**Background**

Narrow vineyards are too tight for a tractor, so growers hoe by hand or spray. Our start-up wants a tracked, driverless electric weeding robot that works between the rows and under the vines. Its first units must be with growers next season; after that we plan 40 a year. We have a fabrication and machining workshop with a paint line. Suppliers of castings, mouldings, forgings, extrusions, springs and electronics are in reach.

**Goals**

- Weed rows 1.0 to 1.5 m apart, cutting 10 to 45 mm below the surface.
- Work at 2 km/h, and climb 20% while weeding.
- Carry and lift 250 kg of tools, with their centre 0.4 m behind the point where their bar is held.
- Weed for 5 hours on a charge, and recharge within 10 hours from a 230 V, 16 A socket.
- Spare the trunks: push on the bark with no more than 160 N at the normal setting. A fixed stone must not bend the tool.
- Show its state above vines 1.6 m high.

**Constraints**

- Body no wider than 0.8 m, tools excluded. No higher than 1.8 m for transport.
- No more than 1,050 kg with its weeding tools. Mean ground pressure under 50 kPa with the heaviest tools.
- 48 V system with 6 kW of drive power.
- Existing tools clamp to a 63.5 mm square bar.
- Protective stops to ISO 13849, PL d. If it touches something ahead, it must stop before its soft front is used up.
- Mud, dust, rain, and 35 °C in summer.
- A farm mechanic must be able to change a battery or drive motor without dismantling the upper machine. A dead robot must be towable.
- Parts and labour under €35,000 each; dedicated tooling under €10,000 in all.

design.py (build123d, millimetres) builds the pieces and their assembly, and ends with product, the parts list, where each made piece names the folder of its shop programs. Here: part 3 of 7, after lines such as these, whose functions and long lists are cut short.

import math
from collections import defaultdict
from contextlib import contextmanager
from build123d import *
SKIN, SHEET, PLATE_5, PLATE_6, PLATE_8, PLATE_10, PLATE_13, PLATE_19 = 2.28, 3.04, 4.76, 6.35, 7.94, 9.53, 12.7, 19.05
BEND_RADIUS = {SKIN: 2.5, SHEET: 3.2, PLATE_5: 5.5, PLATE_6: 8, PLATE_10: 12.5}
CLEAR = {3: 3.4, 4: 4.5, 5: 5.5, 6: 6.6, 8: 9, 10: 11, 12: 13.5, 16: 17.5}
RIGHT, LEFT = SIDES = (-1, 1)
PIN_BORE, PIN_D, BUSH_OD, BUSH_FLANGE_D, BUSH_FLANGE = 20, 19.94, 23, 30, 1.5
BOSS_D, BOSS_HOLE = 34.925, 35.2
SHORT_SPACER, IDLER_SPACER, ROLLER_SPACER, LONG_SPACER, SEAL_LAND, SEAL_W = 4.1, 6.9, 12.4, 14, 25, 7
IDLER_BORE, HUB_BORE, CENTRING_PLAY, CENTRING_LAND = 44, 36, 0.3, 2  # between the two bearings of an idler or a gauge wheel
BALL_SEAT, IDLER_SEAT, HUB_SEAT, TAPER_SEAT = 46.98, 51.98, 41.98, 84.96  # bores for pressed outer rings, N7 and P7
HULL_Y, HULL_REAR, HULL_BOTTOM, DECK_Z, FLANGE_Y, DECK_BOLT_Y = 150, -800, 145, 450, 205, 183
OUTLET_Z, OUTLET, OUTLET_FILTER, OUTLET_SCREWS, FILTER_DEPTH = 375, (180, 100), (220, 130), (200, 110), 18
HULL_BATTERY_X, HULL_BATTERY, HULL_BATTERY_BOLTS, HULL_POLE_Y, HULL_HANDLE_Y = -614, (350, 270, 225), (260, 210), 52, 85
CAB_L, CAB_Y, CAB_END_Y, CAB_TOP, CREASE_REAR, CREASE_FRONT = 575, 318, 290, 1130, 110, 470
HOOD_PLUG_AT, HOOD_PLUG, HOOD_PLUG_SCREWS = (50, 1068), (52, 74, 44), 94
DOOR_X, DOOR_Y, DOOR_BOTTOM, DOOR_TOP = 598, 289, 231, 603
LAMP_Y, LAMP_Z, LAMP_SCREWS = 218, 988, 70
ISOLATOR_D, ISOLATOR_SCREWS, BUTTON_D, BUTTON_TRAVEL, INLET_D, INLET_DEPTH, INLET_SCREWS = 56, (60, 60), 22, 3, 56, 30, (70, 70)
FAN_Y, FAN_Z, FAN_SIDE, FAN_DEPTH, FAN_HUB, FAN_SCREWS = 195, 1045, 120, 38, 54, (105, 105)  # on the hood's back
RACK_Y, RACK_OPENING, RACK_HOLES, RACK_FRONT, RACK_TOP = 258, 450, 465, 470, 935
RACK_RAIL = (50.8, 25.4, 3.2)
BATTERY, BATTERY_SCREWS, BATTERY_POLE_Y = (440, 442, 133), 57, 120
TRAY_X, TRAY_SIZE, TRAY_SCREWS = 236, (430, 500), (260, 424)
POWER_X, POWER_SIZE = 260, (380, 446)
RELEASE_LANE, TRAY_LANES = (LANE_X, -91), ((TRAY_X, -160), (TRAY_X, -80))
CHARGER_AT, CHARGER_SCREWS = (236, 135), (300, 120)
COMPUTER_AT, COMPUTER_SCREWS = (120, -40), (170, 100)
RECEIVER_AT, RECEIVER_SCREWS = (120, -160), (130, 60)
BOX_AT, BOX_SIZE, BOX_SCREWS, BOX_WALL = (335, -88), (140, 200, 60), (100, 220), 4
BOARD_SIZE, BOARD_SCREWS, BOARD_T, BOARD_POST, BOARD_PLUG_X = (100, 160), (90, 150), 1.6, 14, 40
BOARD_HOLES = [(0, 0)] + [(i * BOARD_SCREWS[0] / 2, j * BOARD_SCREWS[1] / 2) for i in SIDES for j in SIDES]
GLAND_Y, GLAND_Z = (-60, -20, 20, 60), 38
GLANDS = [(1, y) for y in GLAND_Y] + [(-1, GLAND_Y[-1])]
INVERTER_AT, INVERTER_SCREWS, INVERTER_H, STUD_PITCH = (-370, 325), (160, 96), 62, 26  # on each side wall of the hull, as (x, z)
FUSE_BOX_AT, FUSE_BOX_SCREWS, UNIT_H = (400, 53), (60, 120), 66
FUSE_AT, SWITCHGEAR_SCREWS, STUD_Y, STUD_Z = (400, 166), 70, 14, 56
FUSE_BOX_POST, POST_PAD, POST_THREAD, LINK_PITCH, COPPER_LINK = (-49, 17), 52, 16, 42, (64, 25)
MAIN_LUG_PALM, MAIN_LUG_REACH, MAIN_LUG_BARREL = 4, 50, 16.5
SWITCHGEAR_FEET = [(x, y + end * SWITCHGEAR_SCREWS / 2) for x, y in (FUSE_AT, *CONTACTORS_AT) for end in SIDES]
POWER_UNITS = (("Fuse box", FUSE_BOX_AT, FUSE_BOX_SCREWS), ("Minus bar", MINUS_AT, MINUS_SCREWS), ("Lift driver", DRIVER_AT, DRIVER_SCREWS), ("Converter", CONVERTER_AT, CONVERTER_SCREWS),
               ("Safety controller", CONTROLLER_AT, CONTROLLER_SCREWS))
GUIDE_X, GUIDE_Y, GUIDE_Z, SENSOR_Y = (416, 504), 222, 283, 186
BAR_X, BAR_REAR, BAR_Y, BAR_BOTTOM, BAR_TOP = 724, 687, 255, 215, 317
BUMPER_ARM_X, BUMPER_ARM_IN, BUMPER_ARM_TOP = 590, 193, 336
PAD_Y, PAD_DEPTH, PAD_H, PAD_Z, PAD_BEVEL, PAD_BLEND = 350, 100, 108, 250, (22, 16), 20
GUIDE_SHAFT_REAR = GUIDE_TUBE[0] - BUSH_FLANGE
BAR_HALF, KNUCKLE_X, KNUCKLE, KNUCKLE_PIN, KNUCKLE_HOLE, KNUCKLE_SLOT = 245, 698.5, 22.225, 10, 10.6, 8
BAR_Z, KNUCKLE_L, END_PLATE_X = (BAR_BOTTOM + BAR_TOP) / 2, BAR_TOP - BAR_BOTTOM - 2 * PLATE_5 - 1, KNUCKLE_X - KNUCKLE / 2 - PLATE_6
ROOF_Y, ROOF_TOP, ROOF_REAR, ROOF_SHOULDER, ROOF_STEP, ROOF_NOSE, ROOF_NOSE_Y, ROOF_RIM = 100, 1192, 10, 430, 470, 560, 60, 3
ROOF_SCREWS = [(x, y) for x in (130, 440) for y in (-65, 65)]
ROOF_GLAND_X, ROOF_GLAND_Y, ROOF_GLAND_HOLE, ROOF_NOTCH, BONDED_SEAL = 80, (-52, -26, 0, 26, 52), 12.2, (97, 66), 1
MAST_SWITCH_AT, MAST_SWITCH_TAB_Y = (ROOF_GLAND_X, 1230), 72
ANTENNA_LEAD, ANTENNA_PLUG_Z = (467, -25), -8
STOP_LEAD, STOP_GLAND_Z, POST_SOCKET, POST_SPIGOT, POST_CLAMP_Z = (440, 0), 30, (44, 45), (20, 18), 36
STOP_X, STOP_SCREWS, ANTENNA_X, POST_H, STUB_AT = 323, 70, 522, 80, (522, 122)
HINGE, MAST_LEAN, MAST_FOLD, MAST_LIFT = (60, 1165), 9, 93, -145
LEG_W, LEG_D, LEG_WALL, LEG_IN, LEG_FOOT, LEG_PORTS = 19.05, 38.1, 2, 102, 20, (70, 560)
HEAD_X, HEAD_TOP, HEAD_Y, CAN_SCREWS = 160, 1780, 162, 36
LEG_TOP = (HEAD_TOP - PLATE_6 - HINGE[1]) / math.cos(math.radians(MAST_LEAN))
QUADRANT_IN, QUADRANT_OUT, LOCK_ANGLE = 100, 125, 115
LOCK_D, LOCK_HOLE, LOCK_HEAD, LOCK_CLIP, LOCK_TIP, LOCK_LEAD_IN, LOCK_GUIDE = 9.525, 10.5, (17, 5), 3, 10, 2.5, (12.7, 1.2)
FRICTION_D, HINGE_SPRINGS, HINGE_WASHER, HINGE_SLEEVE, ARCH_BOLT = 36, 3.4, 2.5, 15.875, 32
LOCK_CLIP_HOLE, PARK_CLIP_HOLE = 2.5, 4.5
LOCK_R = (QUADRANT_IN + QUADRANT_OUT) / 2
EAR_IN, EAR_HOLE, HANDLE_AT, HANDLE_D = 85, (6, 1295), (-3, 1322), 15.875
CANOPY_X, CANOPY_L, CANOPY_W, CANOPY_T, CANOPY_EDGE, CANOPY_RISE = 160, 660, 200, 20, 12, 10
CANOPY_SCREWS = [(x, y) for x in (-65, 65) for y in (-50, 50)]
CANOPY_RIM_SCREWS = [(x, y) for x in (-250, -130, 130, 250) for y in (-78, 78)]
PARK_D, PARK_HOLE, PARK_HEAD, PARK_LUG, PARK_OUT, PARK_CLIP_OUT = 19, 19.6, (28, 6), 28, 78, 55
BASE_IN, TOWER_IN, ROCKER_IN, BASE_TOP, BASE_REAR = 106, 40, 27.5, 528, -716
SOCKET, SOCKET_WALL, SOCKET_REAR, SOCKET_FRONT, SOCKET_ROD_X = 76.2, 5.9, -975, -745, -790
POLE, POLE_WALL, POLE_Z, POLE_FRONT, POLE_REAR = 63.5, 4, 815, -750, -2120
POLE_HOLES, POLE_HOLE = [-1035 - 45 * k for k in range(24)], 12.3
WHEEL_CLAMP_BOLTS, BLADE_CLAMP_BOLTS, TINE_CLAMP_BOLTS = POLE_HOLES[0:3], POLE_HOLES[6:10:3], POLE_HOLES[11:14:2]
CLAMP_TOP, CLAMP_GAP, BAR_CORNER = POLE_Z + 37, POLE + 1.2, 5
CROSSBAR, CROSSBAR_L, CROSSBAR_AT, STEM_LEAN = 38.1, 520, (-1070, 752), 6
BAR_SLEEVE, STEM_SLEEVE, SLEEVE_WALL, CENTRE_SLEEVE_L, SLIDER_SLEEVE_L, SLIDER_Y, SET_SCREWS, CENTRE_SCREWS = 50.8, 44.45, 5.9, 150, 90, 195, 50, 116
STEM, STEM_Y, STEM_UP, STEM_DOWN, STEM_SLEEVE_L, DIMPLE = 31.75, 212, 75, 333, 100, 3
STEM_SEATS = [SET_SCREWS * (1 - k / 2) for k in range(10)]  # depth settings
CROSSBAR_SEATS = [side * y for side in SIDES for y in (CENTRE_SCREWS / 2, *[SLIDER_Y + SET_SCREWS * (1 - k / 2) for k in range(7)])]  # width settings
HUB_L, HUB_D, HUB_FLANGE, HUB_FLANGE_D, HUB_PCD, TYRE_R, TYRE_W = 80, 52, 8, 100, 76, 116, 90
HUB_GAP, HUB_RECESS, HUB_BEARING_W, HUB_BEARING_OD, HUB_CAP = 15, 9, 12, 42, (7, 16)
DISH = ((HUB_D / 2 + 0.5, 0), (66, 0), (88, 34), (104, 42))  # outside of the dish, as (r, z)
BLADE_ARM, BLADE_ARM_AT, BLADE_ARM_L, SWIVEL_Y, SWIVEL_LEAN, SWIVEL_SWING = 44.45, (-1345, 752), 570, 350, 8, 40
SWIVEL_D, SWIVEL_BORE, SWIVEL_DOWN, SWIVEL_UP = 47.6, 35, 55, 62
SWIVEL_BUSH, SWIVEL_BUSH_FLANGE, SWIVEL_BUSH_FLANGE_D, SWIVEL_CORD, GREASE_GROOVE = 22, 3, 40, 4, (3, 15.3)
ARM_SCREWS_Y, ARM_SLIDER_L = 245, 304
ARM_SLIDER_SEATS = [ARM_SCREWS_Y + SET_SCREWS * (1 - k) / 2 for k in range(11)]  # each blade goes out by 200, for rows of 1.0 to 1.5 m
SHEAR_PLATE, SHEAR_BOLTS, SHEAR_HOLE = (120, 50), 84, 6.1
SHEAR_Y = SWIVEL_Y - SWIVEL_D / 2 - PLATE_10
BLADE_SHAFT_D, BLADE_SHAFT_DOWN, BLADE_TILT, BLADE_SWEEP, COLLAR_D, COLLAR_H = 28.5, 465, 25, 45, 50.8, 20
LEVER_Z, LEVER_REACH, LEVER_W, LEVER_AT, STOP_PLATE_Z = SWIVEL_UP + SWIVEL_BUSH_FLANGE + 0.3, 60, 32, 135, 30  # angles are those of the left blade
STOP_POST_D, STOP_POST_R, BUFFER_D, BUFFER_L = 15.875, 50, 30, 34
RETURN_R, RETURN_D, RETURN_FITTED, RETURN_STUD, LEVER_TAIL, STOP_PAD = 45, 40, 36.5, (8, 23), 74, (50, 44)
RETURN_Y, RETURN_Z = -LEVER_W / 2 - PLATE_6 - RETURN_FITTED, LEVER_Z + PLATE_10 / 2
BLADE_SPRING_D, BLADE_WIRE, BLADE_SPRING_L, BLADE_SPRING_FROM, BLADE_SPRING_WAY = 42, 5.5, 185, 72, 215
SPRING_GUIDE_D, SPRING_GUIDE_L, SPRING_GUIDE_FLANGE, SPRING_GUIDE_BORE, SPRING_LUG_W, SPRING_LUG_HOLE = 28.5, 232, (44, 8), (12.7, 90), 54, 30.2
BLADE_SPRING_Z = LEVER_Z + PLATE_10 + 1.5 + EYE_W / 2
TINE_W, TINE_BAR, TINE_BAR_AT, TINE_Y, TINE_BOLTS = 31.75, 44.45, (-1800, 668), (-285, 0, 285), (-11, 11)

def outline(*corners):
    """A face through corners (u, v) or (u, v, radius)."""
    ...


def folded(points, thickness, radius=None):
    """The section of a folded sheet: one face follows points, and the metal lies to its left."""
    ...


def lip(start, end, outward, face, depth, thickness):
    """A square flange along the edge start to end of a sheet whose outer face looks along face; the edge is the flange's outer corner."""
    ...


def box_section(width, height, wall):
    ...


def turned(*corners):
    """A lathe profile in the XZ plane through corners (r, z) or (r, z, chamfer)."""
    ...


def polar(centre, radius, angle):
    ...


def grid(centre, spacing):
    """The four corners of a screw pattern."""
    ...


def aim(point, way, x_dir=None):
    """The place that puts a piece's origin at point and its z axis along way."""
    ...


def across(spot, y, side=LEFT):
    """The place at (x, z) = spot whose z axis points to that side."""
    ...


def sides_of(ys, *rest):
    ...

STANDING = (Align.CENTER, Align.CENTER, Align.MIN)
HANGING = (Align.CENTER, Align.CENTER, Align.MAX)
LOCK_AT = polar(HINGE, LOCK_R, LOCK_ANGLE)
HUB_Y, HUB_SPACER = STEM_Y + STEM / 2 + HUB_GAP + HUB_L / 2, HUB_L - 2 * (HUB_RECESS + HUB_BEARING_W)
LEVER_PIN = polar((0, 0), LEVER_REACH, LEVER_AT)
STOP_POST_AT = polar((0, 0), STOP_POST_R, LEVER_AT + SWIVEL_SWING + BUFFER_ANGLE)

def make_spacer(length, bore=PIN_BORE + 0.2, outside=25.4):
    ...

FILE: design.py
def make_rack_rail():
    """An angle whose heel lies on the x axis."""
    width, height, wall = RACK_RAIL
    with BuildPart() as rail:
        extrude(Plane.YZ * outline((0, 0), (width, 0), (width, wall), (wall, wall), (wall, height), (0, height)), TRAY_SIZE[0] / 2, both=True)
        with Locations(*sides_of(TRAY_SCREWS[0] / 2, RACK_Y - SHEET - TRAY_SCREWS[1] / 2, 0)):
            Hole(CLEAR[6] / 2)
    return rail.part


def make_tray():
    with BuildPart() as tray:
        with BuildSketch():
            with Locations((TRAY_X, 0)):
                RectangleRounded(*TRAY_SIZE, 10)
            with Locations(*grid((TRAY_X, 0), TRAY_SCREWS)):
                Circle(CLEAR[6] / 2, mode=Mode.SUBTRACT)
            with Locations(*grid(CHARGER_AT, CHARGER_SCREWS), *grid(COMPUTER_AT, COMPUTER_SCREWS), *grid(RECEIVER_AT, RECEIVER_SCREWS), *grid(BOX_AT, BOX_SCREWS)):
                Circle(5 / 2, mode=Mode.SUBTRACT)
            with Locations(*TRAY_LANES):
                Circle(16 / 2, mode=Mode.SUBTRACT)
        extrude(amount=PLATE_8)
    return tray.part


def make_power_tray():
    """Slides in above the batteries; it is also the heat sink of lift driver and converter."""
    with BuildPart() as tray:
        with BuildSketch():
            with Locations((POWER_X, 0)):
                RectangleRounded(*POWER_SIZE, 10)
            with Locations(*grid((TRAY_X, 0), TRAY_SCREWS)):
                Circle(CLEAR[6] / 2, mode=Mode.SUBTRACT)
            with Locations(*SWITCHGEAR_FEET, *[spot for _, centre, screws in POWER_UNITS for spot in grid(centre, screws)]):
                Circle(5 / 2, mode=Mode.SUBTRACT)
        extrude(amount=PLATE_8)
    return tray.part


def make_battery():
    """19 inch module; the origin is the middle of its lower front edge, behind the ears."""
    depth, width, height = BATTERY
    with BuildPart() as battery:
        Box(depth, width, height, align=(Align.MAX, Align.CENTER, Align.MIN))
        with BuildSketch(Plane.YZ):
            with Locations((0, height / 2)):
                Rectangle(482.6, height)
                with GridLocations(RACK_HOLES, BATTERY_SCREWS, 2, 2):
                    Circle(CLEAR[6] / 2, mode=Mode.SUBTRACT)
        extrude(amount=3)
        with BuildSketch(Plane.YZ.offset(3)):
            with Locations(*sides_of(BATTERY_POLE_Y, height / 2)):
                RectangleRounded(44, 30, 6)
            with Locations(*sides_of(195, height / 2)):
                SlotOverall(90, 10, rotation=90)
            with Locations((0, height / 2)):
                Rectangle(30, 16)
        extrude(amount=24)
    return battery.part


def make_hull_battery():
    """Sealed block of the same sixteen cells, with its covered poles on top at the front."""
    length, _, height = HULL_BATTERY
    with BuildPart() as battery:
        with BuildSketch():
            RectangleRounded(*HULL_BATTERY[:2], 10)
        extrude(amount=height)
        with GridLocations(*HULL_BATTERY_BOLTS, 2, 2):
            Cylinder(10 / 2, 18, align=STANDING, mode=Mode.SUBTRACT)
        with BuildSketch(Plane.XY.offset(height)):
            with Locations((length / 2 - 30, 0)), GridLocations(0, 2 * HULL_POLE_Y, 1, 2):
                RectangleRounded(44, 30, 6)
            with GridLocations(0, 2 * HULL_HANDLE_Y, 1, 2):
                SlotOverall(120, 10)
        extrude(amount=24)
    return battery.part


def cover_size(screws):
    return (screws[0] - 20, screws[1] + 14) if screws[0] > screws[1] else (screws[0] + 14, screws[1] - 20)


def make_unit(screws, height, fins=0, studs=0):
    """A bought electronic unit on a foot plate with four holes: a cover, with cooling fins or terminal studs on top."""
    length, width = cover_size(screws)
    with BuildPart() as unit:
        with BuildSketch():
            RectangleRounded(screws[0] + 14, screws[1] + 14, 4)
            with GridLocations(*screws, 2, 2):
                Circle(CLEAR[5] / 2, mode=Mode.SUBTRACT)
        extrude(amount=4)
        with BuildSketch():
            RectangleRounded(length, width, 6)
        extrude(amount=height)
        if fins:
            with Locations((0, 0, height)), GridLocations(0, (width - 16) / (fins - 1), 1, fins):
                Box(length - 12, 2.5, 14, align=STANDING)
        if studs:
            with Locations((0, 0, height)), GridLocations(STUD_PITCH, 0, studs, 1):
                Cylinder(9, 12, align=STANDING)
    return unit.part


def make_switchgear(diameter, height):
    """The round body of a contactor or fuse holder, on a foot with two holes."""
    with BuildPart() as gear:
        with BuildSketch():
            SlotCenterToCenter(SWITCHGEAR_SCREWS, 20, rotation=90)
            with GridLocations(0, SWITCHGEAR_SCREWS, 1, 2):
                Circle(CLEAR[5] / 2, mode=Mode.SUBTRACT)
        extrude(amount=4)
        Cylinder(diameter / 2, height, align=STANDING)
    return gear.part


def make_main_fuse():
    """Its two studs stand under rubber boots."""
    with BuildPart() as fuse:
        add(make_switchgear(46, 30))
        with GridLocations(2 * STUD_Y, 0, 2, 1):
            Cylinder(8, STUD_Z + 8, align=STANDING)
    return fuse.part


def make_contactor():
    """Two M8 posts, with a barrier between them."""
    with BuildPart() as contactor:
        add(make_switchgear(56, 46))
        with GridLocations(2 * STUD_Y, 0, 2, 1):
            Cylinder(9, POST_PAD, align=STANDING)
            Cylinder(8 / 2, POST_PAD + POST_THREAD, align=STANDING)
        Box(2, 44, POST_PAD + POST_THREAD + 2, align=STANDING)
    return contactor.part


def make_fuse_box():
    """Its main input is an M8 post behind the cover."""
    with BuildPart() as box:
        add(make_unit(FUSE_BOX_SCREWS, UNIT_H))
        with Locations(FUSE_BOX_POST):
            Box(26, 30, POST_PAD - 6, align=STANDING)
            Cylinder(9, POST_PAD, align=STANDING)
            Cylinder(8 / 2, POST_PAD + POST_THREAD, align=STANDING)
    return box.part


def make_copper_link():
    with BuildPart() as link:
        with BuildSketch():
            RectangleRounded(*COPPER_LINK, 5)
            with GridLocations(LINK_PITCH, 0, 2, 1):
                Circle(CLEAR[8] / 2, mode=Mode.SUBTRACT)
        extrude(amount=PLATE_5)
    return link.part


def make_main_lug():
    """The cable leaves along +x."""
    with BuildPart() as lug:
        with BuildSketch():
            with Locations((5, 0)):
                RectangleRounded(34, 24, 8)
            Circle(8.4 / 2, mode=Mode.SUBTRACT)
        extrude(amount=MAIN_LUG_PALM)
        with Locations(aim((MAIN_LUG_REACH, 0, MAIN_LUG_BARREL / 2), (1, 0, 0))):
            Cylinder(MAIN_LUG_BARREL / 2, MAIN_LUG_REACH - 16, align=HANGING)
            Hole(11.5 / 2, 24)
    return lug.part


def make_isolator():
    """Its flange lies on the outside of the rear panel, and its studs point into the cabinet."""
    with BuildPart() as body:
        with BuildSketch():
            RectangleRounded(ISOLATOR_SCREWS[0] + 12, ISOLATOR_SCREWS[1] + 12, 6)
        extrude(amount=10)
        Cylinder(ISOLATOR_D / 2, 44, align=HANGING)
        with GridLocations(0, 2 * STUD_Y, 1, 2):
            Cylinder(8, 60, align=HANGING)
        with GridLocations(*ISOLATOR_SCREWS, 2, 2):
            Cylinder(5 / 2, 8.5, align=STANDING, mode=Mode.SUBTRACT)
        revolve(turned((0, 10), (6, 10), (6, -10), (9, -10), (9, -15), (0, -15)), Axis.Z, mode=Mode.SUBTRACT)
        with Locations((20, 0, 10)):
            Cylinder(2.5, 4, align=STANDING)
    return body.part


def make_isolator_handle():
    """A quarter turn switches the robot off; a padlock through the wing then keeps it so."""
    with BuildPart() as handle:
        revolve(turned((0, -14.9), (8.9, -14.9), (8.9, -10.1), (5.95, -10.1), (5.95, 10.1), (28, 10.1), (28, 18, 1.5), (0, 18)), Axis.Z)
        with BuildSketch(Plane.XY.offset(18)):
            SlotOverall(56, 14)
        extrude(amount=20)
        with Locations(across((14, 28), 0)):
            Hole(4)
        with BuildSketch(Plane.XY.offset(10)):
            SlotArc(Edge.make_circle(20, start_angle=-90, end_angle=0), 5.1)
        extrude(amount=4.5, mode=Mode.SUBTRACT)
    return handle.part


def make_button_body():
    with BuildPart() as body:
        revolve(turned((0, -45), (BUTTON_D / 2, -45), (BUTTON_D / 2, 0), (15, 0), (15, 8, 1), (8.05, 8), (8.05, 2), (9.1, 2), (9.1, -1 - BUTTON_TRAVEL), (0, -1 - BUTTON_TRAVEL)), Axis.Z)
    return body.part


def make_button_cap():
    with BuildPart() as cap:
        revolve(turned((0, -1), (9, -1), (9, 2), (8, 2), (8, 8 + BUTTON_TRAVEL, 1), (0, 8 + BUTTON_TRAVEL)), Axis.Z)
    return cap.part


def make_hood_socket():
    """Lies inside the hood's back, and is open downward, towards -x."""
    _, width, depth = HOOD_PLUG
    with BuildPart() as socket:
        with BuildSketch():
            SlotCenterToCenter(HOOD_PLUG_SCREWS, 18, rotation=90)
            with GridLocations(0, HOOD_PLUG_SCREWS, 1, 2):
                Circle(CLEAR[5] / 2, mode=Mode.SUBTRACT)
        extrude(amount=4)
        with Locations((-10, 0, 0)):
            Box(48, width, depth, align=(Align.MIN, Align.CENTER, Align.MIN))
        with BuildSketch(Plane.YZ.offset(-10)):
            with Locations((0, depth / 2)):
                RectangleRounded(width - 10, depth - 10, 4)
        extrude(amount=15, mode=Mode.SUBTRACT)
    return socket.part


def make_hood_plug():
    """Its sealed nose sits tight in the socket; the locking lever is left off"""
    length, width, depth = HOOD_PLUG
    with BuildPart() as plug:
        with BuildSketch(Plane.YZ.offset(-10)):
            with Locations((0, depth / 2)):
                RectangleRounded(width, depth - 2, 6)
        extrude(amount=-length)
        with BuildSketch(Plane.YZ.offset(-10)):
            with Locations((0, depth / 2)):
                RectangleRounded(width - 9.96, depth - 9.96, 4.02)
        extrude(amount=14)
    return plug.part


def make_fan_frame():
    """It draws the air in at z = 0; the rings on its struts keep fingers out."""
    with BuildPart() as frame:
        with BuildSketch(Plane.XY, Plane.XY.offset(FAN_DEPTH - 5)):
            RectangleRounded(FAN_SIDE, FAN_SIDE, 4)
        extrude(amount=5)
        with BuildSketch():
            Circle(FAN_SIDE / 2 - 0.2)
            with GridLocations(*FAN_SCREWS, 2, 2):
                Circle(4)
        extrude(amount=FAN_DEPTH)
        Hole(FAN_SIDE / 2 - 2.2)
        with GridLocations(*FAN_SCREWS, 2, 2):
            Hole(4.3 / 2)
        with BuildSketch(Plane.XY.offset(FAN_DEPTH)):
            for ring in (2, 1):
                Circle(FAN_HUB / 2 + 10.5 * ring)
                Circle(FAN_HUB / 2 + 10.5 * ring - 2, mode=Mode.SUBTRACT)
            Circle(FAN_HUB / 2)
            with PolarLocations(0, 2, angular_range=180):
                Rectangle(FAN_SIDE - 2, 4.6)
        extrude(amount=-4.5)
        with Locations((0, 0, 6)):
            Cylinder(4, FAN_DEPTH - 6, align=STANDING)
            Cylinder(10, 10, align=STANDING)
    return frame.part


def make_air_filter(size, opening, holes, recess=0):
    """A louvre whose slats shed rain, with +x upward; a recess in its back takes the heads of a fan's screws. The mat behind the slats is left off"""
    (width, height), pitch = opening, 8
    with BuildPart() as louvre:
        with BuildSketch():
            RectangleRounded(*size[::-1], 5)
            with Locations(*[hole[::-1] for hole in holes]):
                Circle(CLEAR[5] / 2, mode=Mode.SUBTRACT)
        extrude(amount=FILTER_DEPTH)
        with BuildSketch(Plane.XZ):
            with GridLocations(pitch, 0, round(height / pitch), 1):
                add(outline((-3, 0), (3, 0), (3, FILTER_DEPTH - 6), (-2, FILTER_DEPTH), (-8, FILTER_DEPTH), (-3, FILTER_DEPTH - 6)))
        extrude(amount=width / 2, both=True, mode=Mode.SUBTRACT)
        if recess:
            Box(recess, recess, 5, align=STANDING, mode=Mode.SUBTRACT)
    return louvre.part


def make_fan_rotor():
    hub = FAN_HUB / 2
    with BuildPart() as rotor:
        revolve(turned((0, 1), (hub, 1, 2), (hub, FAN_DEPTH - 5), (4.05, FAN_DEPTH - 5), (4.05, 16.1), (10.1, 16.1), (10.1, 5.9), (0, 5.9)), Axis.Z)
        with PolarLocations(hub + 12.5, 7), Locations((0, 0, 17)):
            Box(32, 36, 1.6, rotation=(50, 0, 0))
    return rotor.part


def make_control_box():
    length, width, height = BOX_SIZE
    with BuildPart() as box:
        with BuildSketch():
            RectangleRounded(BOX_SCREWS[0] + 16, BOX_SCREWS[1] + 16, 5)
            with GridLocations(*BOX_SCREWS, 2, 2):
                Circle(CLEAR[5] / 2, mode=Mode.SUBTRACT)
        extrude(amount=4)
        with BuildSketch():
            RectangleRounded(length, width, 8)
        extrude(amount=height)
        with BuildSketch(Plane.XY.offset(BOX_WALL)):
            RectangleRounded(length - 2 * BOX_WALL, width - 2 * BOX_WALL, 4)
            with GridLocations(length - 16, width - 16, 2, 2):
                Circle(7, mode=Mode.SUBTRACT)
        extrude(amount=height, mode=Mode.SUBTRACT)
        with Locations(*BOARD_HOLES):
            Cylinder(3.5, BOARD_POST, align=STANDING)
        with Locations((0, 0, BOARD_POST)), Locations(*BOARD_HOLES):
            Hole(3 / 2, 9)
        with Locations((0, 0, height)), GridLocations(length - 16, width - 16, 2, 2):
            Hole(4 / 2, 14)
        with Locations(*[aim((end * length / 2, y, GLAND_Z), (end, 0, 0)) for end, y in GLANDS]):
            Hole(20 / 2, BOX_WALL + 1)
    return box.part


def make_control_box_lid():
    length, width, _ = BOX_SIZE
    with BuildPart() as lid:
        with BuildSketch():
            RectangleRounded(length, width, 8)
            with GridLocations(length - 16, width - 16, 2, 2):
                Circle(CLEAR[4] / 2, mode=Mode.SUBTRACT)
        extrude(amount=4)
    return lid.part


def make_safety_board():
    with BuildPart() as board:
        with BuildSketch():
            Rectangle(*BOARD_SIZE)
            with Locations(*BOARD_HOLES):
                Circle(3.2 / 2, mode=Mode.SUBTRACT)
        extrude(amount=BOARD_T)
    return board.part


def make_gland():
    with BuildPart() as gland:
        revolve(turned((7, -6), (10, -6), (10, 0), (13, 0), (13, 5), (11, 5), (11, 8), (12, 8), (12, 20, 3), (7, 20)), Axis.Z)
    return gland.part


def make_tool_socket():
    with BuildPart() as socket:
        revolve(turned((0, -22), (16, -22), (16, 0), (24, 0), (24, 6), (21, 6), (21, 34, 3), (0, 34)), Axis.Z)
    return socket.part


def make_lamp_base():
    with BuildPart() as base:
        with BuildSketch():
            SlotOverall(112, 46)
        extrude(amount=12)
        with GridLocations(LAMP_SCREWS, 0, 2, 1):
            Cylinder(4 / 2, 11, align=STANDING, mode=Mode.SUBTRACT)
    return base.part


def make_lamp_lens():
    with BuildPart() as lens:
        with BuildSketch(Plane.XY.offset(12)):
            SlotOverall(106, 40)
        extrude(amount=12)
        fillet(lens.edges().group_by(Axis.Z)[-1], 9)
        with Locations((0, 0, 24)), GridLocations(8, 0, 9, 1):
            Box(2, 20, 0.8, align=STANDING)  # ribs that spread the light
    return lens.part


def make_charge_inlet():
    with BuildPart() as inlet:
        with BuildSketch():
            RectangleRounded(INLET_SCREWS[0] + 14, INLET_SCREWS[1] + 14, 8)
        extrude(amount=10)
        revolve(turned((0, -INLET_DEPTH), (INLET_D / 2, -INLET_DEPTH), (INLET_D / 2, 18), (INLET_D / 2 + 4, 18), (INLET_D / 2 + 4, 26, 2), (0, 26)), Axis.Z)
        with Locations((INLET_D / 2 + 6, 0, 10)):
            Box(10, 30, 14, align=STANDING)  # hinge of the flap
        with GridLocations(*INLET_SCREWS, 2, 2):
            Cylinder(5 / 2, 8.5, align=STANDING, mode=Mode.SUBTRACT)
    return inlet.part


# ---------------------------------------------------------------- bumper
def make_guide_plate():
    with BuildPart() as plate:
        with BuildSketch(Plane.YZ):
            add(outline((HULL_Y, GUIDE_Z - 45), (BAR_Y, GUIDE_Z - 45, 20), (BAR_Y, GUIDE_Z + 45, 20), (HULL_Y, GUIDE_Z + 45)))
            with Locations((GUIDE_Y, GUIDE_Z)):
                Circle(BOSS_HOLE / 2, mode=Mode.SUBTRACT)
            with Locations((SENSOR_Y, GUIDE_Z)):
                Circle(12 / 2, mode=Mode.SUBTRACT)
        extrude(amount=PLATE_6 / 2, both=True)
    return plate.part


def make_guide_shaft():
    length = END_PLATE_X - GUIDE_SHAFT_REAR
    with BuildPart() as shaft:
        revolve(turned((0, length), (PIN_D / 2, length, 1), (PIN_D / 2, 0, 1), (4, 0), (4, 16), (3.4, 16), (3.4, 20), (0, 22)), Axis.Z)
    return shaft.part


def make_sensor_flag():
    """Stops the bumper's outward travel, and leaves the safety sensor as soon as the bumper is pushed."""
    with BuildPart() as flag:
        with BuildSketch():
            with Locations(((GUIDE_Y - SENSOR_Y) / 2, 0)):
                SlotCenterToCenter(GUIDE_Y - SENSOR_Y, 32)
            Circle(CLEAR[8] / 2, mode=Mode.SUBTRACT)
        extrude(amount=PLATE_5)
    return flag.part


def make_bumper_bar():
    """A channel whose web runs on to both sides as the core of the pad. Its left hinge is a slot, so that a hit at either corner pushes one arm in."""
    bend = BEND_RADIUS[PLATE_5] + PLATE_5
    with BuildPart() as bar:
        extrude(Plane.XZ * folded([(BAR_REAR, BAR_BOTTOM), (BAR_X, BAR_BOTTOM), (BAR_X, BAR_TOP), (BAR_REAR, BAR_TOP)], PLATE_5), BAR_HALF, both=True)
        with BuildSketch(Plane.YZ.offset(BAR_X)):
            with Locations((0, (BAR_BOTTOM + bend + 3 + PAD_Z + PAD_H / 2 - 4) / 2)):
                RectangleRounded(2 * PAD_Y - 12, PAD_Z + PAD_H / 2 - 4 - BAR_BOTTOM - bend - 3, 10)
        extrude(amount=-PLATE_5)
        with BuildSketch(Plane.XY.offset(BAR_BOTTOM)):
            with Locations((KNUCKLE_X, -GUIDE_Y)):
                Circle(KNUCKLE_HOLE / 2)
            with Locations((KNUCKLE_X, GUIDE_Y + KNUCKLE_SLOT / 2)):
                SlotCenterToCenter(KNUCKLE_SLOT, KNUCKLE_HOLE, rotation=90)
        extrude(amount=BAR_TOP - BAR_BOTTOM, mode=Mode.SUBTRACT)
    return bar.part


def make_knuckle():
    with BuildPart() as knuckle:
        Box(KNUCKLE, KNUCKLE, KNUCKLE_L)
        Hole(KNUCKLE_PIN / 2)
    return knuckle.part


def make_bumper_arm(side=LEFT):
    rear, front = Vector(BUMPER_ARM_X, BAR_Y, BUMPER_ARM_TOP), Vector(BAR_REAR - 8, BAR_Y, BAR_TOP + 2)
    run, bend = (front - rear).normalized(), BEND_RADIUS[SHEET] + SHEET
    up = Vector(-run.Z, 0, run.X)
    root = [tuple(corner - up * bend)[::2] for corner in (front, rear + run * 2)]
    with BuildPart() as arm:
        extrude(Plane.XZ.offset(-BAR_Y) * outline((BUMPER_ARM_X, DOOR_BOTTOM), (BAR_REAR - 15, DOOR_BOTTOM), (BAR_REAR, BAR_BOTTOM), (KNUCKLE_X + 10, BAR_BOTTOM), (KNUCKLE_X + 10, root[0][1] - 3), (root[0][0], root[0][1] - 3), *root,
                                                  (BUMPER_ARM_X, root[1][1] - 3)), SHEET)
        add(lip(rear + run * 2, front, up, (0, 1, 0), BAR_Y - BUMPER_ARM_IN, SHEET))
        if side == RIGHT:
            mirror(about=Plane.XZ, mode=Mode.REPLACE)
    return arm.part


def pad_section():
    half, (run, drop) = PAD_H / 2, PAD_BEVEL
    return outline((0, -half), (PAD_DEPTH - run, -half, PAD_BLEND), (PAD_DEPTH, drop - half, PAD_BLEND), (PAD_DEPTH, half - drop, PAD_BLEND), (PAD_DEPTH - run, half, PAD_BLEND), (0, half))


def make_bumper_pad():
    with BuildPart() as pad:
        extrude(Plane.XZ * pad_section(), PAD_Y, both=True)
    return pad.part


def make_proximity_switch():
    with BuildPart() as switch:
        revolve(turned((0, 0), (6, 0, 0.5), (6, 36), (4, 40), (0, 40)), Axis.Z)
    return switch.part


def make_coil_spring(outside, wire, length):
    with BuildPart() as spring:
        Cylinder(outside / 2, length, align=STANDING)
        Hole(outside / 2 - wire)
    return spring.part


# ---------------------------------------------------------------- roof bracket and mast
def nose_y(x):
    """The half width of the roof bracket's tapered nose at x."""
    return ROOF_Y + (ROOF_NOSE_Y - ROOF_Y) * (x - ROOF_SHOULDER) / (ROOF_NOSE - ROOF_SHOULDER)


def make_roof_base():
    """Is open to the back, so that the glands seat on the hood itself, and water runs off past them."""
    (notch_x, notch_y), rim = ROOF_NOTCH, ROOF_RIM
    half = [(notch_x, notch_y, 8), (ROOF_REAR, notch_y), (ROOF_REAR, ROOF_Y + rim), (ROOF_STEP, ROOF_Y + rim, 4), (ROOF_STEP, nose_y(ROOF_STEP) + rim), (ROOF_NOSE + rim, ROOF_NOSE_Y + rim)]
    with BuildPart() as base:
        with BuildSketch():
            add(outline(*[(x, -y, *rest) for x, y, *rest in half], *half[::-1]))
            with Locations(*ROOF_SCREWS):
                Circle(CLEAR[8] / 2, mode=Mode.SUBTRACT)
            with Locations((STOP_X + 10, 0)):
                RectangleRounded(110, 50, 12, mode=Mode.SUBTRACT)
            with Locations((ANTENNA_X, 0)):
                Circle(16, mode=Mode.SUBTRACT)
        extrude(amount=PLATE_5)
    return base.part


def make_roof_bracket():
    foot, flat = CAB_TOP + PLATE_5, ROOF_Y - BEND_RADIUS[SHEET] - SHEET
    with BuildPart() as bracket:
        extrude(Plane.YZ.offset(ROOF_REAR) * folded([(ROOF_Y, foot), (ROOF_Y, ROOF_TOP), (-ROOF_Y, ROOF_TOP), (-ROOF_Y, foot)], SHEET), ROOF_SHOULDER - ROOF_REAR)
        nose = [(ROOF_SHOULDER, flat - 1), (ROOF_SHOULDER + 24, flat - 1), (ROOF_NOSE, ROOF_NOSE_Y)]
        extrude(Plane.XY.offset(ROOF_TOP) * outline(*[(x, -y) for x, y in nose], *nose[::-1]), -SHEET)
        with Locations(across(HINGE, 0)):
            Hole(10.2 / 2)
        with BuildSketch(Plane.XY.offset(ROOF_TOP)):
            with Locations((ANTENNA_X, 0)):
                Circle(CLEAR[8] / 2)
            with Locations((STOP_X, 0)), GridLocations(STOP_SCREWS, 0, 2, 1):
                Circle(CLEAR[4] / 2)
            with Locations(ANTENNA_LEAD):
                Circle(ROOF_GLAND_HOLE / 2)
            with Locations(STOP_LEAD, (ROOF_GLAND_X, ROOF_GLAND_Y[3])):
                Circle(10 / 2)
        extrude(amount=-SHEET, mode=Mode.SUBTRACT)
    return bracket.part


def make_roof_nose():
    start = ROOF_SHOULDER + 1.5
    path = [(start, -nose_y(start)), (ROOF_NOSE, -ROOF_NOSE_Y), (ROOF_NOSE, ROOF_NOSE_Y), (start, nose_y(start))]
    with BuildPart() as nose:
        extrude(folded(path, SHEET), ROOF_TOP - SHEET - CAB_TOP - PLATE_5)
    return nose.part


def make_lock_ear():
    x, z = HANDLE_AT
    with BuildPart() as ear:
        with BuildSketch(Plane.XZ):
            add(outline((ROOF_REAR + 2, ROOF_TOP), (ROOF_REAR + 48, ROOF_TOP), (x + 14, z + 20, 14), (x - 20, z + 14, 14)))
            with Locations(LOCK_AT):
                Circle(LOCK_GUIDE[0] / 2 + 0.1, mode=Mode.SUBTRACT)
            with Locations(HANDLE_AT):
                Circle(HANDLE_D / 2 + 0.15, mode=Mode.SUBTRACT)
            with Locations(EAR_HOLE):
                Circle(LOCK_HOLE / 2, mode=Mode.SUBTRACT)
        extrude(amount=PLATE_6 / 2, both=True)
    return ear.part


def make_handle():
    with BuildPart() as handle:
        Cylinder(HANDLE_D / 2, 2 * (EAR_IN + PLATE_6))
    return handle.part


def make_mast_switch_tab():
    """Holds the mast's switch on the roof bracket, facing the left leg. The origin is the switch's axis"""
    with BuildPart() as tab:
        with BuildSketch(Plane.XZ):
            add(outline(*sides_of(15, ROOF_TOP - MAST_SWITCH_AT[1]), *sides_of(-15, 15, 12)))
            Circle(12 / 2, mode=Mode.SUBTRACT)
        extrude(amount=-PLATE_6)
    return tab.part


def make_mast_leg():
    """The cables enter and leave by two ports in its back"""
    with BuildPart() as leg:
        extrude(Plane.XY.offset(-LEG_FOOT) * box_section(LEG_D, LEG_W, LEG_WALL), LEG_TOP + 2 * LEG_FOOT)
        split(bisect_by=Plane(Pos(0, 0, LEG_TOP) * Rot(0, -MAST_LEAN, 0)), keep=Keep.BOTTOM)
        with Locations(across((0, 0), 0)):
            Hole(16 / 2)
        with Locations(*[aim((-LEG_D / 2, 0, z), (-1, 0, 0)) for z in LEG_PORTS]):
            Hole(10 / 2, 2 * LEG_WALL)
        with Locations(aim((0, 0, LEG_TOP - ARCH_BOLT), (1, 0, 0))):
            Hole(CLEAR[6] / 2)
    return leg.part


def make_hinge_sleeve():
    """Is welded through a leg and dressed flush, so that the hinge bolt can't crush the tube."""
    return make_spacer(LEG_W, 10.2, HINGE_SLEEVE)


def make_quadrant():
    """Rests on the roof bracket when the mast stands, and on the hood's back when it is folded; a hole locks each."""
    with BuildPart() as quadrant:
        with BuildSketch(Plane.XZ):
            Circle(QUADRANT_OUT)
            Circle(QUADRANT_IN, mode=Mode.SUBTRACT)
            with Locations((0, ROOF_TOP - HINGE[1])):
                Rectangle(300, 200, align=(Align.CENTER, Align.MAX), mode=Mode.SUBTRACT)
            with Locations(Rot(0, 0, -MAST_FOLD) * Pos(-HINGE[0], 0)):
                Rectangle(150, 150, align=(Align.MIN, Align.MAX), mode=Mode.SUBTRACT)
            with Locations(*[polar((0, 0), LOCK_R, angle) for angle in (LOCK_ANGLE, LOCK_ANGLE - MAST_FOLD)]):
                Circle(LOCK_HOLE / 2, mode=Mode.SUBTRACT)
        extrude(amount=PLATE_10 / 2, both=True)
    return quadrant.part


def make_lock_pin(grip, diameter, head, clip_hole):
    """A headed pin with a tapered tip, which an R-clip keeps in."""
    (across_head, height), hole = head, grip + LOCK_CLIP
    with BuildPart() as pin:
        revolve(turned((0, height), (across_head / 2, height), (across_head / 2, 0), (diameter / 2, 0), (diameter / 2, -hole - LOCK_TIP, LOCK_LEAD_IN), (0, -hole - LOCK_TIP)), Axis.Z)
        with Locations(aim((0, 0, -hole), (1, 0, 0))):
            Hole(clip_hole / 2)
    return pin.part


def make_mast_lock_pin():
    return make_lock_pin(2 * LEG_IN, LOCK_D, LOCK_HEAD, LOCK_CLIP_HOLE)


def make_parking_pin():
    return make_lock_pin(2 * (ROCKER_IN + PLATE_10), PARK_D, PARK_HEAD, PARK_CLIP_HOLE)


def make_pull_ring():
    """Stands on the lock pin's head"""
    with BuildPart() as ring:
        with BuildSketch(Plane.XZ):
            add(outline((-7, 0), (7, 0), (18, 14, 16), (18, 42, 17), (-18, 42, 17), (-18, 14, 16)))
            with Locations((0, 24)):
                Circle(12.5, mode=Mode.SUBTRACT)
        extrude(amount=SHEET / 2, both=True)
    return ring.part


def make_lock_guide():
    """Leads the lock pin from one ear to the other."""
    outside, wall = LOCK_GUIDE
    return make_ring(outside - 2 * wall, outside, 2 * (EAR_IN + PLATE_6))


def make_mast_arch():
    half, top = LEG_IN + LEG_W - 2, LEG_TOP + LEG_D / 2 * math.tan(math.radians(MAST_LEAN))
    with BuildPart() as arch:
        with BuildSketch(Plane.YZ):
            add(outline(*sides_of(half, top - 150), *sides_of(-half, top)))
            with Locations((0, top - 150)):
                Circle(LEG_IN, mode=Mode.SUBTRACT)
            with Locations(*sides_of(85, top - 32)):
                Circle(9, mode=Mode.SUBTRACT)
            with Locations(*sides_of(LEG_IN + LEG_W / 2, LEG_TOP - ARCH_BOLT)):
                Circle(CLEAR[6] / 2, mode=Mode.SUBTRACT)
        extrude(amount=SHEET)
    return arch.part


def make_mast_head():
    with BuildPart() as head:
        with BuildSketch():
            SlotCenterToCenter(2 * HEAD_Y, 78, rotation=90)
            RectangleRounded(165, 135, 18)
            with Locations(*CANOPY_SCREWS):
                Circle(CLEAR[6] / 2, mode=Mode.SUBTRACT)
            with GridLocations(0, 2 * HEAD_Y, 1, 2):
                Circle(10 / 2, mode=Mode.SUBTRACT)
                with GridLocations(CAN_SCREWS, 0, 2, 1):
                    Circle(CLEAR[5] / 2, mode=Mode.SUBTRACT)
        extrude(amount=-PLATE_6)
    return head.part


def make_canopy():
    with BuildPart() as canopy:
        with BuildSketch():
            RectangleRounded(CANOPY_L, CANOPY_W, CANOPY_W / 2 - 12)
        extrude(amount=CANOPY_T)
        fillet(canopy.edges().group_by(Axis.Z)[-1], CANOPY_EDGE)
        with Locations(*CANOPY_SCREWS, *CANOPY_RIM_SCREWS):
            Cylinder(6 / 2, 13, align=STANDING, mode=Mode.SUBTRACT)
            Cylinder(5 / 2, 16, align=STANDING, mode=Mode.SUBTRACT)
    return canopy.part

def make_canopy_floor():
    with BuildPart() as floor:
        with BuildSketch():
            RectangleRounded(CANOPY_L - 4, CANOPY_W - 4, CANOPY_W / 2 - 14)
            with Locations(*CANOPY_SCREWS, *CANOPY_RIM_SCREWS):
                Circle(CLEAR[6] / 2, mode=Mode.SUBTRACT)
        extrude(amount=SKIN)
    return floor.part


def make_antenna_socket():
    (outside, height), (bore, depth) = POST_SOCKET, POST_SPIGOT
    floor = height - depth - 1
    with BuildPart() as socket:
        revolve(turned((4, 0), (outside / 2, 0, 1), (outside / 2, height, 2), (bore / 2, height, 0.5), (bore / 2, floor), (7, floor), (7, floor - 1), (4, floor - 2.8)), Axis.Z)
        with Locations(aim((0, -outside / 2, POST_CLAMP_Z), (0, -1, 0))):
            Hole(6 / 2, outside / 2)
    return socket.part


def make_antenna_post():
    """Stands in the socket, and comes out with the antenna for transport. Its stud is the 5/8-11 UNC of survey antennas."""
    spigot, seat, stud = POST_SPIGOT[0] / 2 - 0.03, POST_SOCKET[1], 15.875 / 2
    with BuildPart() as post:
        revolve(turned((0, seat - POST_SPIGOT[1]), (spigot, seat - POST_SPIGOT[1], 1), (spigot, seat), (16, seat, 0.5), (16, POST_H, 1), (6.3, POST_H), (6.3, POST_H + 4), (stud, POST_H + 4), (stud, POST_H + 20, 1.7), (0, POST_H + 20)), Axis.Z)
    return post.part


def make_clamp_lever():
    with BuildPart() as lever:
        revolve(turned((0, -16), (3, -16), (3, 0), (7, 0), (7, 20, 2), (0, 20)), Axis.Z)
        with BuildSketch(Plane.XY.offset(11)):
            with Locations((-20, 0)):
                SlotCenterToCenter(40, 10)
        extrude(amount=7)
    return lever.part


def make_antenna_base():
    """Its underside has pockets between six ribs, and the socket for its lead."""
    x, y = ANTENNA_LEAD[0] - ANTENNA_X, ANTENNA_LEAD[1]
    with BuildPart() as base:
        revolve(turned((15.875 / 2, 0), (48, 0), (56, 8), (80, 14, 4), (86, 36), (0, 36), (0, 23), (15.875 / 2, 23)), Axis.Z)
        with BuildSketch():
            with PolarLocations(66, 6, start_angle=math.degrees(math.atan2(y, x)) + 30):
                RectangleRounded(16, 44, 6)
        extrude(amount=17, mode=Mode.SUBTRACT)
        with Locations((x, y, ANTENNA_PLUG_Z)):
            Cylinder(6, 22, align=STANDING)
    return base.part


def make_antenna_dome():
    with BuildPart() as dome:
        revolve(Plane.XZ * outline((0, 36), (86, 36), (80, 54, 18), (30, 60, 200), (0, 60)), Axis.Z)
    return dome.part


def make_can(diameter, height, edge=0, mounts=False):
    """A tier of the signal tower."""
    with BuildPart() as can:
        Cylinder(diameter / 2, height, align=STANDING)
        if edge:
            fillet(can.edges().group_by(Axis.Z)[-1], edge)
        if mounts:
            with GridLocations(CAN_SCREWS, 0, 2, 1):
                Cylinder(5 / 2, 12, align=STANDING, mode=Mode.SUBTRACT)
    return can.part


def make_tower_base(height):
    """The buzzer sounds through slots in its front."""
    with BuildPart() as base:
        add(make_can(70, height, mounts=True))
        with BuildSketch(Plane.YZ.offset(31)):
            with Locations((0, 32)), GridLocations(0, 7, 1, 6):
                SlotOverall(26, 3)
        extrude(amount=5, mode=Mode.SUBTRACT)
    return base.part


def make_radio_dome():
    with BuildPart() as dome:
        Cylinder(78 / 2, 6, align=STANDING)
        Cylinder(72 / 2, 85, align=STANDING)
        fillet(dome.edges().group_by(Axis.Z)[-1], 18)
        with GridLocations(CAN_SCREWS, 0, 2, 1):
            Cylinder(5 / 2, 12, align=STANDING, mode=Mode.SUBTRACT)
    return dome.part


def make_stub_antenna():
    with BuildPart() as stub:
        revolve(turned((0, -14), (6, -14), (6, 0), (12, 0), (11, 24, 3), (0, 24)), Axis.Z)
    return stub.part


def make_stop_base():
    with BuildPart() as base:
        with BuildSketch():
            RectangleRounded(105, 74, 8)
        extrude(amount=24)
        with Locations(aim((105 / 2, 0, STOP_GLAND_Z), (1, 0, 0))):
            Cylinder(12, 12, align=STANDING)  # cable gland
            Cylinder(9, 22, align=STANDING)
        with GridLocations(STOP_SCREWS, 0, 2, 1):
            Cylinder(4 / 2, 10, align=STANDING, mode=Mode.SUBTRACT)
    return base.part


def make_stop_lid():
    with BuildPart() as lid:
        with BuildSketch(Plane.XY.offset(24)):
            RectangleRounded(105, 74, 8)
        extrude(amount=42)
        fillet(lid.edges().group_by(Axis.Z)[-1], 6)
        with Locations((0, 0, 66)):
            Cylinder(15, 10, align=STANDING)
        with Locations((0, 0, 76)):
            Hole(10.1, 20)
    return lid.part


def make_stop_head():
    with BuildPart() as head:
        revolve(turned((0, 62), (10, 62), (10, 81), (17, 81), (18, 96), (20, 98), (20, 108, 3), (0, 108)), Axis.Z)
    return head.part


# ---------------------------------------------------------------- pole and tools
def make_pole():
    with BuildPart() as pole:
        extrude(Plane.YZ.offset(POLE_REAR) * box_section(POLE, POLE, POLE_WALL), POLE_FRONT - POLE_REAR)
        with Locations(*[across((x, 0), 0) for x in POLE_HOLES]):
            Hole(POLE_HOLE / 2)
        with Locations(across((SOCKET_ROD_X, 0), 0)):
            Hole(CLEAR[16] / 2)
    return pole.part


def make_clamp_plate(corners, bolts, bar_at, bar, lean, corner=5):
    """One of a pair that is bolted to the pole's sides and welded round a cross member."""
    with BuildPart() as plate:
        with BuildSketch(Plane.XZ):
            add(outline(*corners))
            with Locations(*[(x, POLE_Z) for x in bolts]):
                Circle(POLE_HOLE / 2, mode=Mode.SUBTRACT)
            with Locations(bar_at):
                RectangleRounded(bar + 0.25, bar + 0.25, corner, rotation=-lean, mode=Mode.SUBTRACT)
        extrude(amount=PLATE_8 / 2, both=True)
    return plate.part


def make_wheel_clamp():
    return make_clamp_plate(((-1155, CLAMP_TOP, 8), (-1155, 760, 20), (-1120, 708, 15), (-1020, 708, 15), (-982, 760, 20), (-982, CLAMP_TOP, 8)), WHEEL_CLAMP_BOLTS, CROSSBAR_AT, BAR_SLEEVE, STEM_LEAN)


def make_blade_clamp():
    return make_clamp_plate(((-1465, CLAMP_TOP, 8), (-1465, 785, 15), (-1390, 712, 15), (-1305, 712, 15), (-1285, 785, 15), (-1285, CLAMP_TOP, 8)), BLADE_CLAMP_BOLTS, BLADE_ARM_AT, BLADE_ARM, SWIVEL_LEAN)


def make_tine_clamp():
    corners = ((-1645, CLAMP_TOP, 8), (-1645, 745, 40), (-1700, 704, 40), (-1838, 704, 12), (-1838, 632, 12), (-1548, 632, 25), (-1476, 777, 25), (-1476, CLAMP_TOP, 8))
    return make_clamp_plate(corners, TINE_CLAMP_BOLTS, TINE_BAR_AT, TINE_BAR, 0, 1.5)


def make_sleeve(size, length, screws):
    """A square sleeve along z with holes for two M12 set screws in its +x wall."""
    with BuildPart() as sleeve:
        extrude(box_section(size, size, SLEEVE_WALL), length / 2, both=True)
        with Locations(*[aim((size / 2, 0, end * screws / 2), (1, 0, 0)) for end in SIDES]):
            Hole(CLEAR[12] / 2, SLEEVE_WALL + 1)
    return sleeve.part


def make_crossbar():
    with BuildPart() as bar:
        with BuildSketch(Plane.XZ):
            RectangleRounded(CROSSBAR, CROSSBAR, BAR_CORNER)
        extrude(amount=CROSSBAR_L / 2, both=True)
        with Locations(*[aim((CROSSBAR / 2, y, 0), (1, 0, 0)) for y in CROSSBAR_SEATS]):
            Hole(12.7 / 2, DIMPLE)  # seats for the set screws
    return bar.part


def make_wheel_stem():
    with BuildPart() as stem:
        with BuildSketch(Plane.XY.offset(STEM_UP)):
            RectangleRounded(STEM, STEM, BAR_CORNER)
        extrude(amount=-STEM_UP - STEM_DOWN - 25)
        with Locations(across((0, -STEM_DOWN), 0)):
            Hole(PIN_BORE / 2)
        with Locations(*[aim((-STEM / 2, 0, z), (-1, 0, 0)) for z in STEM_SEATS]):
            Hole(12.7 / 2, DIMPLE)
    return stem.part


def make_wheel_hub():
    """Two ball bearings lie in it in grease, between a lip seal and a cap."""
    with BuildPart() as hub:
        revolve(turned((HUB_BORE / 2, 0), (HUB_FLANGE_D / 2, 0), (HUB_FLANGE_D / 2, HUB_FLANGE / 2, 0.5), (HUB_D / 2, HUB_FLANGE / 2), (HUB_D / 2, HUB_L / 2, 1), (HUB_SEAT / 2, HUB_L / 2, 0.5),
                       (HUB_SEAT / 2, HUB_SPACER / 2), (HUB_BORE / 2, HUB_SPACER / 2)), Axis.Z)
        mirror(about=Plane.XY)
        with PolarLocations(HUB_PCD / 2, 4):
            Hole(CLEAR[8] / 2)
    return hub.part


def make_wheel_bearing_ring(inner):
    edge, race = (PIN_BORE / 2, 13.6) if inner else (HUB_BEARING_OD / 2, 13.7)
    half, middle = 3 if inner else 3.1, HUB_BEARING_W / 2
    with BuildPart() as ring:
        revolve(turned((edge, 0), (race, 0), (race, middle - half), (race + 3, middle - half), (race + 3, middle + half), (race, middle + half), (race, HUB_BEARING_W), (edge, HUB_BEARING_W)), Axis.Z)
    return ring.part


def make_wheel_sleeve():
    """Its wide end bears on the stem, and the seal runs on the other."""
    return make_flanged_sleeve(PIN_BORE + 0.2, SEAL_LAND, HUB_RECESS + 2, STEM - 1, HUB_GAP - 2)


def make_hub_cap():
    (spigot, height), seat = HUB_CAP, HUB_BEARING_OD / 2
    with BuildPart() as cap:
        revolve(Plane.XZ * outline((seat, -spigot), (seat, 0), (seat + 2, 0), (seat + 2, 1.2), (seat, 1.2), (seat, height, 9), (0, height), (0, height - 1.2), (seat - 1.2, height - 1.2, 7.8), (seat - 1.2, -spigot)), Axis.Z)
    return cap.part


def make_wheel_dish():
    with BuildPart() as dish:
        revolve(Plane.XZ * folded(DISH, SKIN, 8), Axis.Z)
        with PolarLocations(HUB_PCD / 2, 4):
            Hole(CLEAR[8] / 2)
    return dish.part


def make_tyre():
    seat = [(r, z + HUB_FLANGE / 2) for r, z in DISH[1:]]
    half = [(*seat[0], 8 + SKIN), (*seat[1], 8), seat[2]]
    with BuildPart() as tyre:
        with BuildSketch(Plane.XZ):
            add(outline((60, seat[0][1]), *half, (TYRE_R - 4, TYRE_W / 2 - 4, 12), (TYRE_R + 1, 0, 150), (TYRE_R - 4, 4 - TYRE_W / 2, 12), *[(r, -z, *rest) for r, z, *rest in half[::-1]], (60, -seat[0][1])))
        revolve(axis=Axis.Z)
    return tyre.part


def make_blade_arm():
    """Receiver tube, with holes for two set screws at each end of its back."""
    with BuildPart() as arm:
        extrude(Plane.XZ * box_section(BLADE_ARM, BLADE_ARM, SLEEVE_WALL), BLADE_ARM_L / 2, both=True)
        with Locations(*[aim((-BLADE_ARM / 2, side * ARM_SCREWS_Y + end * SET_SCREWS / 2, 0), (-1, 0, 0)) for side in SIDES for end in SIDES]):
            Hole(CLEAR[12] / 2, SLEEVE_WALL + 1)
    return arm.part


def make_arm_slider():
    """Slides in the blade arm, and sets the blade's reach"""
    with BuildPart() as slider:
        with BuildSketch(Plane.XZ.offset(PLATE_10 - SHEAR_Y)):
            RectangleRounded(STEM, STEM, BAR_CORNER)
        extrude(amount=ARM_SLIDER_L)
        with Locations(*[aim((-STEM / 2, y, 0), (-1, 0, 0)) for y in ARM_SLIDER_SEATS]):
            Hole(12.7 / 2, DIMPLE)
    return slider.part


def make_shear_plate():
    """One is welded to the slider and one to the swivel's sleeve; the pivot bolt joins them in front, and the shear bolt behind"""
    with BuildPart() as plate:
        with BuildSketch(Plane.XZ):
            RectangleRounded(*SHEAR_PLATE, 14)
            with Locations((SHEAR_BOLTS / 2, 0)):
                Circle(POLE_HOLE / 2, mode=Mode.SUBTRACT)
            with Locations((-SHEAR_BOLTS / 2, 0)):
                Circle(SHEAR_HOLE / 2, mode=Mode.SUBTRACT)
        extrude(amount=PLATE_10 / 2, both=True)
    return plate.part


def make_swivel_sleeve():
    """The nipple in its back fills the room between the bushes with grease"""
    with BuildPart() as sleeve:
        revolve(turned((SWIVEL_BORE / 2, -SWIVEL_DOWN, 0.5), (SWIVEL_D / 2, -SWIVEL_DOWN, 0.3), (SWIVEL_D / 2, SWIVEL_UP, 0.3), (SWIVEL_BORE / 2, SWIVEL_UP, 0.5)), Axis.Z)
        with Locations(aim((-SWIVEL_D / 2, 0, 0), (-1, 0, 0))):
            Hole(6 / 2, SWIVEL_D / 2)
    return sleeve.part


def make_swivel_bush():
    """Its groove leads the grease along the stem to the flange, and out under the O-ring."""
    bore, seat, flange, (width, floor) = BLADE_SHAFT_D / 2 + 0.08, SWIVEL_BORE / 2 + 0.04, SWIVEL_BUSH_FLANGE_D / 2, GREASE_GROOVE
    with BuildPart() as bush:
        revolve(turned((bore, SWIVEL_BUSH_FLANGE, 0.5), (flange, SWIVEL_BUSH_FLANGE, 0.4), (flange, 0), (seat, 0), (seat, -SWIVEL_BUSH, 0.6), (bore, -SWIVEL_BUSH, 0.4)), Axis.Z)
        Box(floor, width, 2 * SWIVEL_BUSH + 2, align=(Align.MIN, Align.CENTER, Align.CENTER), mode=Mode.SUBTRACT)
    return bush.part


def make_stop_plate():
    """Carries the two buffers that end the lever's swing, and runs back under the spring to its lug"""
    line, end, half = Pos(*LEVER_PIN) * Rot(0, 0, BLADE_SPRING_WAY), BLADE_SPRING_FROM + BLADE_SPRING_L + PLATE_10 + 8, SPRING_LUG_W / 2
    heel = [(line.inverse() * Pos(RETURN_R + side * (half + 8), RETURN_Y - PLATE_13 - 8)).position for side in SIDES]
    with BuildPart() as plate:
        with BuildSketch():
            add(line * outline((-56, -8, 22), (-20, -half, 60), (end, -half, 6), (end, half, 6), (150, half, 200), (50, 75, 100), *[(corner.X, corner.Y, 8) for corner in heel], (-56, 134, 40)))
            Circle(SWIVEL_D / 2 + 0.1, mode=Mode.SUBTRACT)
            with Locations(STOP_POST_AT):
                Circle(STOP_POST_D / 2 + 0.15, mode=Mode.SUBTRACT)
        extrude(amount=PLATE_10 / 2, both=True)
    return plate.part


def make_lug(z, hole, thickness):
    """Stands on the stop plate, and reaches up to its hole at z."""
    with BuildPart() as lug:
        with BuildSketch():
            add(outline(*sides_of(SPRING_LUG_W / 2, STOP_PLATE_Z + PLATE_10 - z), *sides_of(-SPRING_LUG_W / 2, SPRING_LUG_W / 2, 24)))
            Circle(hole / 2, mode=Mode.SUBTRACT)
        extrude(amount=thickness)
    return lug.part


def make_spring_lug():
    return make_lug(BLADE_SPRING_Z, SPRING_LUG_HOLE, PLATE_10)


def make_buffer_lug():
    return make_lug(RETURN_Z, CLEAR[RETURN_STUD[0]], PLATE_13)


def make_return_buffer():
    """Rubber on a steel base with a stud. It is drawn as the blade's spring squeezes it"""
    size, length = RETURN_STUD
    with BuildPart() as buffer:
        revolve(turned((0, RETURN_FITTED), (RETURN_D / 2, RETURN_FITTED, 1), (RETURN_D / 2, 0), (size / 2, 0), (size / 2, -length, 0.8), (0, -length)), Axis.Z)
    return buffer.part


def make_stop_post():
    with BuildPart() as post:
        Cylinder(STOP_POST_D / 2, PLATE_10 + BUFFER_L, align=STANDING)
    return post.part


def make_swivel_lever():
    """Its arm takes the spring rod, and its tail the stop pad; it is turned over for the right blade"""
    with BuildPart() as lever:
        with BuildSketch():
            Circle(28)
            with Locations((LEVER_REACH / 2, 0)):
                SlotCenterToCenter(LEVER_REACH, LEVER_W)
            with Locations(polar((0, 0), LEVER_TAIL / 2, -LEVER_AT)):
                RectangleRounded(LEVER_TAIL, LEVER_W, 4, rotation=-LEVER_AT)
            Circle(BLADE_SHAFT_D / 2 + 0.2, mode=Mode.SUBTRACT)
            with Locations((LEVER_REACH, 0)):
                Circle(8 / 2, mode=Mode.SUBTRACT)
        extrude(amount=PLATE_10 / 2, both=True)
    return lever.part


def make_shaft_collar():
    bore = BLADE_SHAFT_D / 2 + 0.05
    with BuildPart() as collar:
        revolve(turned((bore, 0, 0.5), (COLLAR_D / 2, 0, 0.5), (COLLAR_D / 2, COLLAR_H, 0.5), (bore, COLLAR_H, 0.5)), Axis.Z)
        with Locations(aim((0, COLLAR_D / 2, COLLAR_H / 2), (0, 1, 0))):
            Hole(10 / 2, COLLAR_D / 2)
    return collar.part
